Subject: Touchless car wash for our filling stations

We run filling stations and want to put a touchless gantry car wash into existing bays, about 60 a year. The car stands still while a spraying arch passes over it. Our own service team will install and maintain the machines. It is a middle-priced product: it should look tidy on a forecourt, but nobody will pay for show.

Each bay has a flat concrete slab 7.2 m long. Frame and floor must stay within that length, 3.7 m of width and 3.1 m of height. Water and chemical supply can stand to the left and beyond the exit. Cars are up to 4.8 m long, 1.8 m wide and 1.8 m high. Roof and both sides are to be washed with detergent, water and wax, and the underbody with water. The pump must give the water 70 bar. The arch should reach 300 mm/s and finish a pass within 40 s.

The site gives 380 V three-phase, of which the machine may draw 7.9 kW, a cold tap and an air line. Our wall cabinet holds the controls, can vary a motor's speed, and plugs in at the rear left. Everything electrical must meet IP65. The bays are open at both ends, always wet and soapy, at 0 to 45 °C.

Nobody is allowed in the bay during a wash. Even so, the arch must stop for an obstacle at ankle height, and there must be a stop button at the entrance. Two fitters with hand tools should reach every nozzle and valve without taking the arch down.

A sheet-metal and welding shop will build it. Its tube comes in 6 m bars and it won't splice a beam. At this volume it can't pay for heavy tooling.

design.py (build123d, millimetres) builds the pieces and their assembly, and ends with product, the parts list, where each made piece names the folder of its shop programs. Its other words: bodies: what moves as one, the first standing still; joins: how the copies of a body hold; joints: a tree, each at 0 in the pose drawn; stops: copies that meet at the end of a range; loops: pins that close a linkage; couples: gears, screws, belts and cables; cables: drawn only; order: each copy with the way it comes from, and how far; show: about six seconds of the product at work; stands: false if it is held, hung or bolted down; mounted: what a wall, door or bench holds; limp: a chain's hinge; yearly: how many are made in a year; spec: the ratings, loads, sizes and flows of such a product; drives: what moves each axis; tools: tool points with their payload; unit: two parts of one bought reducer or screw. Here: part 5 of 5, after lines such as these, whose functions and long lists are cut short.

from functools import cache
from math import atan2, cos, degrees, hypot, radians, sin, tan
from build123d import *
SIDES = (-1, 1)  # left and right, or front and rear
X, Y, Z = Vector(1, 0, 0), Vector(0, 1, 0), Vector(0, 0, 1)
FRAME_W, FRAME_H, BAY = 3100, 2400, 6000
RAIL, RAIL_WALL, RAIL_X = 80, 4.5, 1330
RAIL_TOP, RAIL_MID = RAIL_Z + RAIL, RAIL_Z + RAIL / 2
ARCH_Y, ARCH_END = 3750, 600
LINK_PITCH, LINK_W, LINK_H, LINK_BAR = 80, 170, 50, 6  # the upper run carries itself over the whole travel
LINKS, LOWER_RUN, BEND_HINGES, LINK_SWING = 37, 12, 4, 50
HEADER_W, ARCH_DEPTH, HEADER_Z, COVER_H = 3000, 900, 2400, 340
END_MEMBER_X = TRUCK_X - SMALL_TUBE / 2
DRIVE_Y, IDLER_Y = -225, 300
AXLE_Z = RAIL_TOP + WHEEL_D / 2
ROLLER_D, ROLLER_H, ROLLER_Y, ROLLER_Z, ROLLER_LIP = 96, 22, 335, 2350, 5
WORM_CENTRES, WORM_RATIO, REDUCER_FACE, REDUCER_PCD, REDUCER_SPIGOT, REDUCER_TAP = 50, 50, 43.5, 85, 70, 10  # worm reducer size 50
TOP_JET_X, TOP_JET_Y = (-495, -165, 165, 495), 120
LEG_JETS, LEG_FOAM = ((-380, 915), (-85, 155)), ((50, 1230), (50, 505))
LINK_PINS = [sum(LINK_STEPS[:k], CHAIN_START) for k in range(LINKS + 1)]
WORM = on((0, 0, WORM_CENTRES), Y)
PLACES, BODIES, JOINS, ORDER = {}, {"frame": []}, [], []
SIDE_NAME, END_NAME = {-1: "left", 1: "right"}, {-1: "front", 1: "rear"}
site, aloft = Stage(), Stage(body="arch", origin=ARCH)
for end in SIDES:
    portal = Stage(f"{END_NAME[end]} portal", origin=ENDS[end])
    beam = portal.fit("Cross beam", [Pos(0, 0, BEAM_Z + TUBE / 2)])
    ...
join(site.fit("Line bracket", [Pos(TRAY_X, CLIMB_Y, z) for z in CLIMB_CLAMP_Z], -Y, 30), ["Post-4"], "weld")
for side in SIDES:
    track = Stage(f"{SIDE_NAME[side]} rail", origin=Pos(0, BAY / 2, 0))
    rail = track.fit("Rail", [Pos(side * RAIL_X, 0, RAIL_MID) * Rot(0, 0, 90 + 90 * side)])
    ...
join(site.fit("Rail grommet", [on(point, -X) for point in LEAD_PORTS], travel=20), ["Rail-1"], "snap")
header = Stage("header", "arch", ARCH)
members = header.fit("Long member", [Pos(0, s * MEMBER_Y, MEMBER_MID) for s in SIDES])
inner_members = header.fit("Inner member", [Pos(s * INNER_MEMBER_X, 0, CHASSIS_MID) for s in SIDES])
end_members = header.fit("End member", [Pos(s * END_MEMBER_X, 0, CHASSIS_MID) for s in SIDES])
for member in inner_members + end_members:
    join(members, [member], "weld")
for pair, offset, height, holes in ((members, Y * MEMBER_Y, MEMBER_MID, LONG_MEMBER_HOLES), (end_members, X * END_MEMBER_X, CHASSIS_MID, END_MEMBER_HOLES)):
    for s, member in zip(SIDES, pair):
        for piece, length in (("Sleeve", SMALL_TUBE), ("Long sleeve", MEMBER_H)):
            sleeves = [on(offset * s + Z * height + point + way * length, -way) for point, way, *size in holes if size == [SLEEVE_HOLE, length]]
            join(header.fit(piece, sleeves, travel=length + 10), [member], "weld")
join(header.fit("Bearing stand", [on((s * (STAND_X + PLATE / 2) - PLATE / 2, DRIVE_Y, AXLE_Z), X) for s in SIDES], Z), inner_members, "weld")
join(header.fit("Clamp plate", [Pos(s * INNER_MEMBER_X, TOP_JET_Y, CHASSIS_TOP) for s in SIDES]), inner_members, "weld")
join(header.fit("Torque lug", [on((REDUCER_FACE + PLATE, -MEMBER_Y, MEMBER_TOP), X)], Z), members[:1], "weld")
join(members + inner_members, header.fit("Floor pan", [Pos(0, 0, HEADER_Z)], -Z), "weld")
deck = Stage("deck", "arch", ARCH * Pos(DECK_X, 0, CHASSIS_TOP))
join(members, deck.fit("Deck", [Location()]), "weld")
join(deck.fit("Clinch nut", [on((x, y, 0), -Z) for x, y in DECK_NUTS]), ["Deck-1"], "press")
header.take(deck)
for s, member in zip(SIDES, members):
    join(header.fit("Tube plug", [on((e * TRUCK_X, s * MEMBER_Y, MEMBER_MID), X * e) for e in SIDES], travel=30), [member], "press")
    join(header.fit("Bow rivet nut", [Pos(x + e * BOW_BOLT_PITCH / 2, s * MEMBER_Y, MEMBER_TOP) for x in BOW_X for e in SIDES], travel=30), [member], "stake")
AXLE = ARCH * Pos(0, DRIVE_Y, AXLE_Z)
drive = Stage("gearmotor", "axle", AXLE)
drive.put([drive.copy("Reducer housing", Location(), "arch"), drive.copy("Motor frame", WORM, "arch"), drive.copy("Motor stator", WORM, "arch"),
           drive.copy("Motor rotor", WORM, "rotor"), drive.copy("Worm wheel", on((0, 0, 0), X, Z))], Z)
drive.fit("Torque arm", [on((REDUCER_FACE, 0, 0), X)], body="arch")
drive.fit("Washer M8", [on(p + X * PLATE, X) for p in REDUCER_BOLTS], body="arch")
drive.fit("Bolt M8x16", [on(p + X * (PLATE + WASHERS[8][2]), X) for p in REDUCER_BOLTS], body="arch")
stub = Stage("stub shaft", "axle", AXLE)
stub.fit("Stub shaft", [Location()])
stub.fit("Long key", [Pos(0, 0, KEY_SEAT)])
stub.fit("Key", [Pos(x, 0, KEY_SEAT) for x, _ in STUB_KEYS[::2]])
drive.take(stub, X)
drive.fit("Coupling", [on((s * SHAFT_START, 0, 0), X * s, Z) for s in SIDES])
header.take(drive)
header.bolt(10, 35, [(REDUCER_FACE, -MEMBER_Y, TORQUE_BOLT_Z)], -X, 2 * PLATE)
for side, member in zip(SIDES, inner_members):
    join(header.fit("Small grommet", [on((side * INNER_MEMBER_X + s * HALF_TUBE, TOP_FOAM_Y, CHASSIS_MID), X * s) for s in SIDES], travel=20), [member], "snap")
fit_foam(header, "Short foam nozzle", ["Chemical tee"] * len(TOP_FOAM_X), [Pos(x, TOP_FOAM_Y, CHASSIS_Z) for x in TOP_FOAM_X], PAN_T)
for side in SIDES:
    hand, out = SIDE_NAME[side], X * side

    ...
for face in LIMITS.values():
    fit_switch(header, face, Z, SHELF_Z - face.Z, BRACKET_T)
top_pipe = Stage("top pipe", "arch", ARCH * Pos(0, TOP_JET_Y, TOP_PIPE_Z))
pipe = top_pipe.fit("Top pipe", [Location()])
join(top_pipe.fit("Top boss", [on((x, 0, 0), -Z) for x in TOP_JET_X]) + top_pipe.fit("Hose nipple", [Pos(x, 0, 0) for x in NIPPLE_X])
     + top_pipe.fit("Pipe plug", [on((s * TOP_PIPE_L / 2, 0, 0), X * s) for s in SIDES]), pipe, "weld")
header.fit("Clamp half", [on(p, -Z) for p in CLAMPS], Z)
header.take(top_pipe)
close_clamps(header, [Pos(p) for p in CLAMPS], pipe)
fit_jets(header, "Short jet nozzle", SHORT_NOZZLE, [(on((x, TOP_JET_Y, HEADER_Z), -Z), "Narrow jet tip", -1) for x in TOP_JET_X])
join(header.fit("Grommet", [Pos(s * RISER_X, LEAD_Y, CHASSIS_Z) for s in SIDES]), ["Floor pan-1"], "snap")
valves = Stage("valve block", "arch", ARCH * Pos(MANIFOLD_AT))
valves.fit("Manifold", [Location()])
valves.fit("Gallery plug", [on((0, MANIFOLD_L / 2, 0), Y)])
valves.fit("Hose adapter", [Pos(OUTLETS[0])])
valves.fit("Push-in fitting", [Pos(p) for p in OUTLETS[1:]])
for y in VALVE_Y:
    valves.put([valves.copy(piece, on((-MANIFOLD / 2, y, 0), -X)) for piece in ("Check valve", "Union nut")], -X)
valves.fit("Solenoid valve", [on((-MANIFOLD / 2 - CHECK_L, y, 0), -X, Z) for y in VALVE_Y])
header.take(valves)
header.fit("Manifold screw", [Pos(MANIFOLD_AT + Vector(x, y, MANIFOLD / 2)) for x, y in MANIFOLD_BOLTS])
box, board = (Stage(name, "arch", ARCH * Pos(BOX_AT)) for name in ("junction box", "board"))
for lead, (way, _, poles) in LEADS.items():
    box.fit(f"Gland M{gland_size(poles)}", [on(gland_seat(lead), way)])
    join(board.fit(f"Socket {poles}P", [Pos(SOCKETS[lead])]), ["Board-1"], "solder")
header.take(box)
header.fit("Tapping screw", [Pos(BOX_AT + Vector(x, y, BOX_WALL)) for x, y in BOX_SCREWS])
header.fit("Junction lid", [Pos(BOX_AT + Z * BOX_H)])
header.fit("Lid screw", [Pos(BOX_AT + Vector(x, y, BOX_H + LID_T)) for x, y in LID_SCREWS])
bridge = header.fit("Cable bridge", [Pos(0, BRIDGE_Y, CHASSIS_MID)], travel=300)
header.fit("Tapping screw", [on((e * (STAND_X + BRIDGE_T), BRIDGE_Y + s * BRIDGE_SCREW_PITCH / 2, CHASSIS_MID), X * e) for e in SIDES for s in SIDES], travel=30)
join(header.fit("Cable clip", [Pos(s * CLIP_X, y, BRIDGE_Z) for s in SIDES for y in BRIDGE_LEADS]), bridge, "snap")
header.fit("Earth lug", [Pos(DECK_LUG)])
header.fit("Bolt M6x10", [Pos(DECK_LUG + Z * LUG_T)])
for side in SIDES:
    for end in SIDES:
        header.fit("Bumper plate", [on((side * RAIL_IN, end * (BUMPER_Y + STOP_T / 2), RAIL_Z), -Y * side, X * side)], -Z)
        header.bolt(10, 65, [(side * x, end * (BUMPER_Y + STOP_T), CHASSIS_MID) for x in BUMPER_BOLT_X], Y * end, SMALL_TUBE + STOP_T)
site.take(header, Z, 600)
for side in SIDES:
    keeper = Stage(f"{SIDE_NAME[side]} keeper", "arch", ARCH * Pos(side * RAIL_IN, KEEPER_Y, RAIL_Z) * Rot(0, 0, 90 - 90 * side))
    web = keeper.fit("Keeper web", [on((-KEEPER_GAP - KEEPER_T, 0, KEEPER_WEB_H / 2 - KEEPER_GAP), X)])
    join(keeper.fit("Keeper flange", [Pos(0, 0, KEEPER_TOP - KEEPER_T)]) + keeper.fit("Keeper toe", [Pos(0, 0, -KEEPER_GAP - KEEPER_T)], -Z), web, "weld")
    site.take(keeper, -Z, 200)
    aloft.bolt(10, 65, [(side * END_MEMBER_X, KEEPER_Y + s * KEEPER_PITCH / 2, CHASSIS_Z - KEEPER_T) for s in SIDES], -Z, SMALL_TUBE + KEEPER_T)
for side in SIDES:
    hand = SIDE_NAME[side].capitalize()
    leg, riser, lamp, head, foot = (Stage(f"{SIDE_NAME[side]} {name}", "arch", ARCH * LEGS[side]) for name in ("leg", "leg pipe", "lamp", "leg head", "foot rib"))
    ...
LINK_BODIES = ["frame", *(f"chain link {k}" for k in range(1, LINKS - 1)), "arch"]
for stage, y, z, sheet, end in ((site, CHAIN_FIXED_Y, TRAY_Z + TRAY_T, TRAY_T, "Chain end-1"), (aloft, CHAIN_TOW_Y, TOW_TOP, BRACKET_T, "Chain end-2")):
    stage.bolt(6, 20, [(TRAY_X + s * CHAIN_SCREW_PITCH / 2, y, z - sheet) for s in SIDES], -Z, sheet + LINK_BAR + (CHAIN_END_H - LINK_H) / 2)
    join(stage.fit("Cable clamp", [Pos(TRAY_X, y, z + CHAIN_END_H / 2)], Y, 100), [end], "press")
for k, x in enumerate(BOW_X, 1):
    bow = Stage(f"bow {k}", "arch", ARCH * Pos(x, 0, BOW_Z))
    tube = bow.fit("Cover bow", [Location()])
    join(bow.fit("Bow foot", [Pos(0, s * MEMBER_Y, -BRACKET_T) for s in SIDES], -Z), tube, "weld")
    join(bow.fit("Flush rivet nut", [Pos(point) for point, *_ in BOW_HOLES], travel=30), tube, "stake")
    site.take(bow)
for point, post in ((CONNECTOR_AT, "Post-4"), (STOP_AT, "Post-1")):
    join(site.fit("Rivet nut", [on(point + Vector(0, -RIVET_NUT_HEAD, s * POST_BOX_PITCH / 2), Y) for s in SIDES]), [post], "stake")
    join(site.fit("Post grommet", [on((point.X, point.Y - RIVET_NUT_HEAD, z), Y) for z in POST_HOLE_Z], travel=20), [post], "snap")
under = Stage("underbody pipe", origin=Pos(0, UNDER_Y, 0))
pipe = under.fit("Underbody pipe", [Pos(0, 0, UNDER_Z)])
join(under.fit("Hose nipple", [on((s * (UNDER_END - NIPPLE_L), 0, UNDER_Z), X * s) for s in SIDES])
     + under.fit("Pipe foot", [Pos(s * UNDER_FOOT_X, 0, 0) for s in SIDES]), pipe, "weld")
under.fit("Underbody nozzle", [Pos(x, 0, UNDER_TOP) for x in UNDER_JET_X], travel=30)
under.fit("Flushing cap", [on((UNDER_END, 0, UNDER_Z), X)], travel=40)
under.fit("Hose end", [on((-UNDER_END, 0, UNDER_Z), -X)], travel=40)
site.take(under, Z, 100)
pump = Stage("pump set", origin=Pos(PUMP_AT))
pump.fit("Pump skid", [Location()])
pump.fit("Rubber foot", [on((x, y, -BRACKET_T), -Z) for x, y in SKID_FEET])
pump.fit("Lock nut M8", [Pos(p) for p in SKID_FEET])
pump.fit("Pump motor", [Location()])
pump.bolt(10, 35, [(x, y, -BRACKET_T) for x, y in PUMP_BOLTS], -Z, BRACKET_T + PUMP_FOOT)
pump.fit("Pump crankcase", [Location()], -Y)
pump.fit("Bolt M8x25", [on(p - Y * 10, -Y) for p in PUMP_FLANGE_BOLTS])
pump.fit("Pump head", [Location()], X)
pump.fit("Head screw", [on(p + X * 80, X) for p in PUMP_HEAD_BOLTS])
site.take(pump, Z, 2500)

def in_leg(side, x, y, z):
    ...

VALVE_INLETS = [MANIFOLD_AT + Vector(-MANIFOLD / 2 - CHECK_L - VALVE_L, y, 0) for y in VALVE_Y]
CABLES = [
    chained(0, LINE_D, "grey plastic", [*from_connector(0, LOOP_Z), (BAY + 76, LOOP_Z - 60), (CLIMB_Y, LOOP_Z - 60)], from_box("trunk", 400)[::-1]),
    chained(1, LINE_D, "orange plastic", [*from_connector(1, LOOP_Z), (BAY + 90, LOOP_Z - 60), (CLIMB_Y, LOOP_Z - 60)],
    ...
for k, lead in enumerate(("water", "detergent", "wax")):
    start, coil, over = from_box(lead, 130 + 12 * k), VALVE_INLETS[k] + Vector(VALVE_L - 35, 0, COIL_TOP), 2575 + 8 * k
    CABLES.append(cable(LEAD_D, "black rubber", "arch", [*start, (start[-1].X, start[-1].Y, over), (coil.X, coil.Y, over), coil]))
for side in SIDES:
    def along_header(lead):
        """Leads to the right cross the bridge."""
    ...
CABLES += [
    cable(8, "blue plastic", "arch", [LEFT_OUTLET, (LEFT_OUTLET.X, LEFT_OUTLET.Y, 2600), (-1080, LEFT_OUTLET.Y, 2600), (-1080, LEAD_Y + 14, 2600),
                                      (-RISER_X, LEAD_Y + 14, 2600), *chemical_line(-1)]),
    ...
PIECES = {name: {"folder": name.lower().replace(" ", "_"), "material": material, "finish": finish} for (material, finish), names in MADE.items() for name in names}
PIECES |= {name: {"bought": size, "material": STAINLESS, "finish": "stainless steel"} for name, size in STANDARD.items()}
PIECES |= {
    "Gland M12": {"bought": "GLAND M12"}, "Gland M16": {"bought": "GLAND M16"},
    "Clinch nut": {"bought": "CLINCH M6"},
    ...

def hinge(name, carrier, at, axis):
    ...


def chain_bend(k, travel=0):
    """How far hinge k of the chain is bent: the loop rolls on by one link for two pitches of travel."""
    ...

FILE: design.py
def wash_pass(start, end, seconds):
    stride = 2 * LINK_PITCH * (1 if end > start else -1)
    return [{"move": {"travel": travel, **{LINK_BODIES[k]: chain_bend(k, travel) - chain_bend(k) for k in range(1, LINKS - 1)
                                           if not (chain_bend(k - 1, travel) and chain_bend(k + 1, travel))}},
             "seconds": seconds * stride / (end - start), "steady": True} for travel in range(start + stride, end + stride, stride)]


TRAVEL = [ARCH_END - ARCH_Y, BAY - ARCH_END - ARCH_Y]
PUSH = 250  # N, the inverter's torque limit

product = {
    "name": "Touchless gantry car wash",
    "yearly": 60,
    "pieces": PIECES,
    "bodies": BODIES,
    # Pipe threads are made up with anaerobic sealant; set screws and bolts without a lock nut get thread locker.
    "joins": JOINS,
    "joints": [
        {"name": "travel", "type": "slide", "on": "frame", "moves": "arch", "at": [0, ARCH_Y, RAIL_TOP], "axis": [0, 1, 0], "range": TRAVEL},
        hinge("axle", "arch", AXLE.position, X),
        hinge("rotor", "arch", (AXLE * WORM).position, Y),
        *(hinge(f"{SIDE_NAME[s]} idler", "arch", (s * RAIL_X, ARCH_Y + IDLER_Y, AXLE_Z), X) for s in SIDES),
        *(hinge(f"{END_NAME[e]} {SIDE_NAME[s]} roller", "arch", (s * END_MEMBER_X, ARCH_Y + e * ROLLER_Y, ROLLER_Z + ROLLER_H / 2), Z) for s in SIDES for e in SIDES),
        *(hinge(LINK_BODIES[k], LINK_BODIES[k - 1], LINK_PINS[k], -X) | {"range": [-chain_bend(k), LINK_SWING - chain_bend(k)], "limp": True} for k in range(1, LINKS - 1))],
    "loops": [{"between": LINK_BODIES[-2:], "at": list(LINK_PINS[-2]), "axis": [1, 0, 0]}],
    "stops": [{"joint": "travel", "at": TRAVEL[k % 2], "between": [f"Bumper plate-{k + 1}", f"Buffer-{k + 1}"]} for k in range(4)],
    "couples": [  # the side rollers have 2 of play and turn only when they touch a rail
        {"follows": "axle", "drive": "travel", "between": ["Tread-1", "Rail-1"], "friction": True},
        {"follows": "left idler", "drive": "travel", "between": ["Tread-2", "Rail-1"], "friction": True},
        {"follows": "right idler", "drive": "travel", "between": ["Tread-4", "Rail-2"], "friction": True},
        {"follows": "rotor", "drive": "axle", "ratio": WORM_RATIO, "between": ["Motor rotor-1", "Worm wheel-1"], "unit": True}],
    # 2.5 N m x 50 x 0.58 is 72 N m, or 900 N at the treads. These carry 1450 N and slip on soapy rails at about 360 N (friction 0.25),
    # so the inverter allows 320 N for starting and braking, and 250 N while running. 300 mm/s takes 64 Hz.
    "drives": [{"joint": "travel", "by": ["Motor stator-1", "Motor rotor-1"], "rated": PUSH, "peak": 320, "speed": 300, "brake": False}],
    "tools": [{"on": "Top pipe-1", "at": [0, ARCH_Y + TOP_JET_Y, HEADER_Z], "payload_kg": 5}],  # the water and chemicals aboard
    # The wall cabinet (isolator, 30 mA residual-current device, breakers, overload relay, PLC, inverter, pump contactor, safety relay, 24 V supply) plugs into the base connector.
    # 380 V 1.1 A from the inverter: orange cable 4G1 + 2 x 0.5 through the chain to the travel motor and its thermal protector.
    # Earth: 4 mm2 from the base connector to a foot plate of the welded frame, and from the motor's earth terminal to the deck; the seats are left bare.
    # 380 V 15 A from the contactor: cable 4G4 to the pump motor.
    # 24 V from a 10 A supply, through a 4 A fuse of its own in the cabinet: grey cable 14 x 0.5 through the chain to the board, which takes 2 A and is fused 3 A. Its cores are
    #   plus, two for minus, three valve commands, the lamp command, front end, rear end, overtravel, counter, beam and the two legs' guards.
    # Board to three solenoid valves (0.42 A each) and two LED tubes (0.25 A each): MOSFET outputs, each behind a resettable fuse of 0.75 A.
    # Board to the three flag switches, the counting switch and the beam's sender and receiver: PLC inputs, three-core leads.
    # The flag switches are normally closed: a flag, a broken lead or a lost supply all take the signal away.
    # Board to the splitter in each leg's foot: four cores, and from there M8 leads to the lamp, the two guard sensors and the two strips.
    # The arch may run at 300 mm/s only over the middle 2000, by the counter and once it has been home; beside props and posts it runs at 100 mm/s.
    # Each end has its own switch, which reverses the arch 60 before the buffers and is its home; the counter measures from there.
    # A guard sensor stops the arch within 70 of its 120. Higher up, a leg's strips stop it by the same signal.
    # If the arch meets something beyond their reach, the inverter's torque limit trips, and the arch backs off 200.
    # The beam is read with the water off, and tells that a car stands in the bay; every pass runs from end switch to end switch.
    # 24 V 0.42 A from a PLC output: two-core lead to the underbody valve on the pump.
    # The tank's level switch opens at 50 L: two-core lead to a PLC input, which stops the pump and holds the cycle until the tank has filled.
    # The stop button at the entrance (another is on the cabinet), two channels: four-core lead through the left posts and the left rail to the safety relay.
    # Stop buttons, guards and the overtravel switch open that relay, which has the inverter brake and then cuts it, the contactor and the valves.
    # Water: green hose from the site's tap to the float valve, suction hose DN25 to the pump, pressure hose DN12 through the chain.
    # The vessels are charged from the site's air line.
    "cables": CABLES,
    "order": ORDER,
    "show": [{"light": True, "seconds": 0.3}, *wash_pass(0, 1600, 1.5), *wash_pass(1600, -3040, 4.2)],
    "stands": False,
    # Only the foot plates and pipe feet are anchored; grating, tank, vessels and pump set stand on the same slab by their weight
    "mounted": [name for name in BODIES["frame"] if name.rpartition("-")[0] in ("Foot plate", "Anchor", "Pipe anchor", "Grating", "Grating strip", "Short grating",
                                                                                "Rubber foot", "Tank stand", "Chemical vessel")],
    "spec": {
        "grams": 450000 + 335000,  # estimates: the machine, and pump set, tank, vessels and grating
        "volts": 380, "watts": 7900, "ip": 65,
        "work": [{"drive": "travel", "by": "motor", "out": "travel", "travel": TRAVEL[1] - TRAVEL[0], "newtons": 170, "rated": PUSH}],  # rolling, chain, sag and 0.3 m/s2
        "flows": [{"of": "water", "bar": 70, "in": list(VALVE_INLETS[0] + Vector(5, ARCH_Y, 0)), "out": list(jet + Y * ARCH_Y), "bore": 5}
                  for jet in (Vector(TOP_JET_X[-1], TOP_JET_Y, HEADER_Z - 10), *(in_leg(s, -10, *LEG_JETS[-1]) for s in SIDES))],
        "loads": [{"in": f"{pipe}-1", "bar": 70} for pipe in ("Top pipe", "Left leg pipe", "Right leg pipe", "Underbody pipe", "Manifold")]},
}
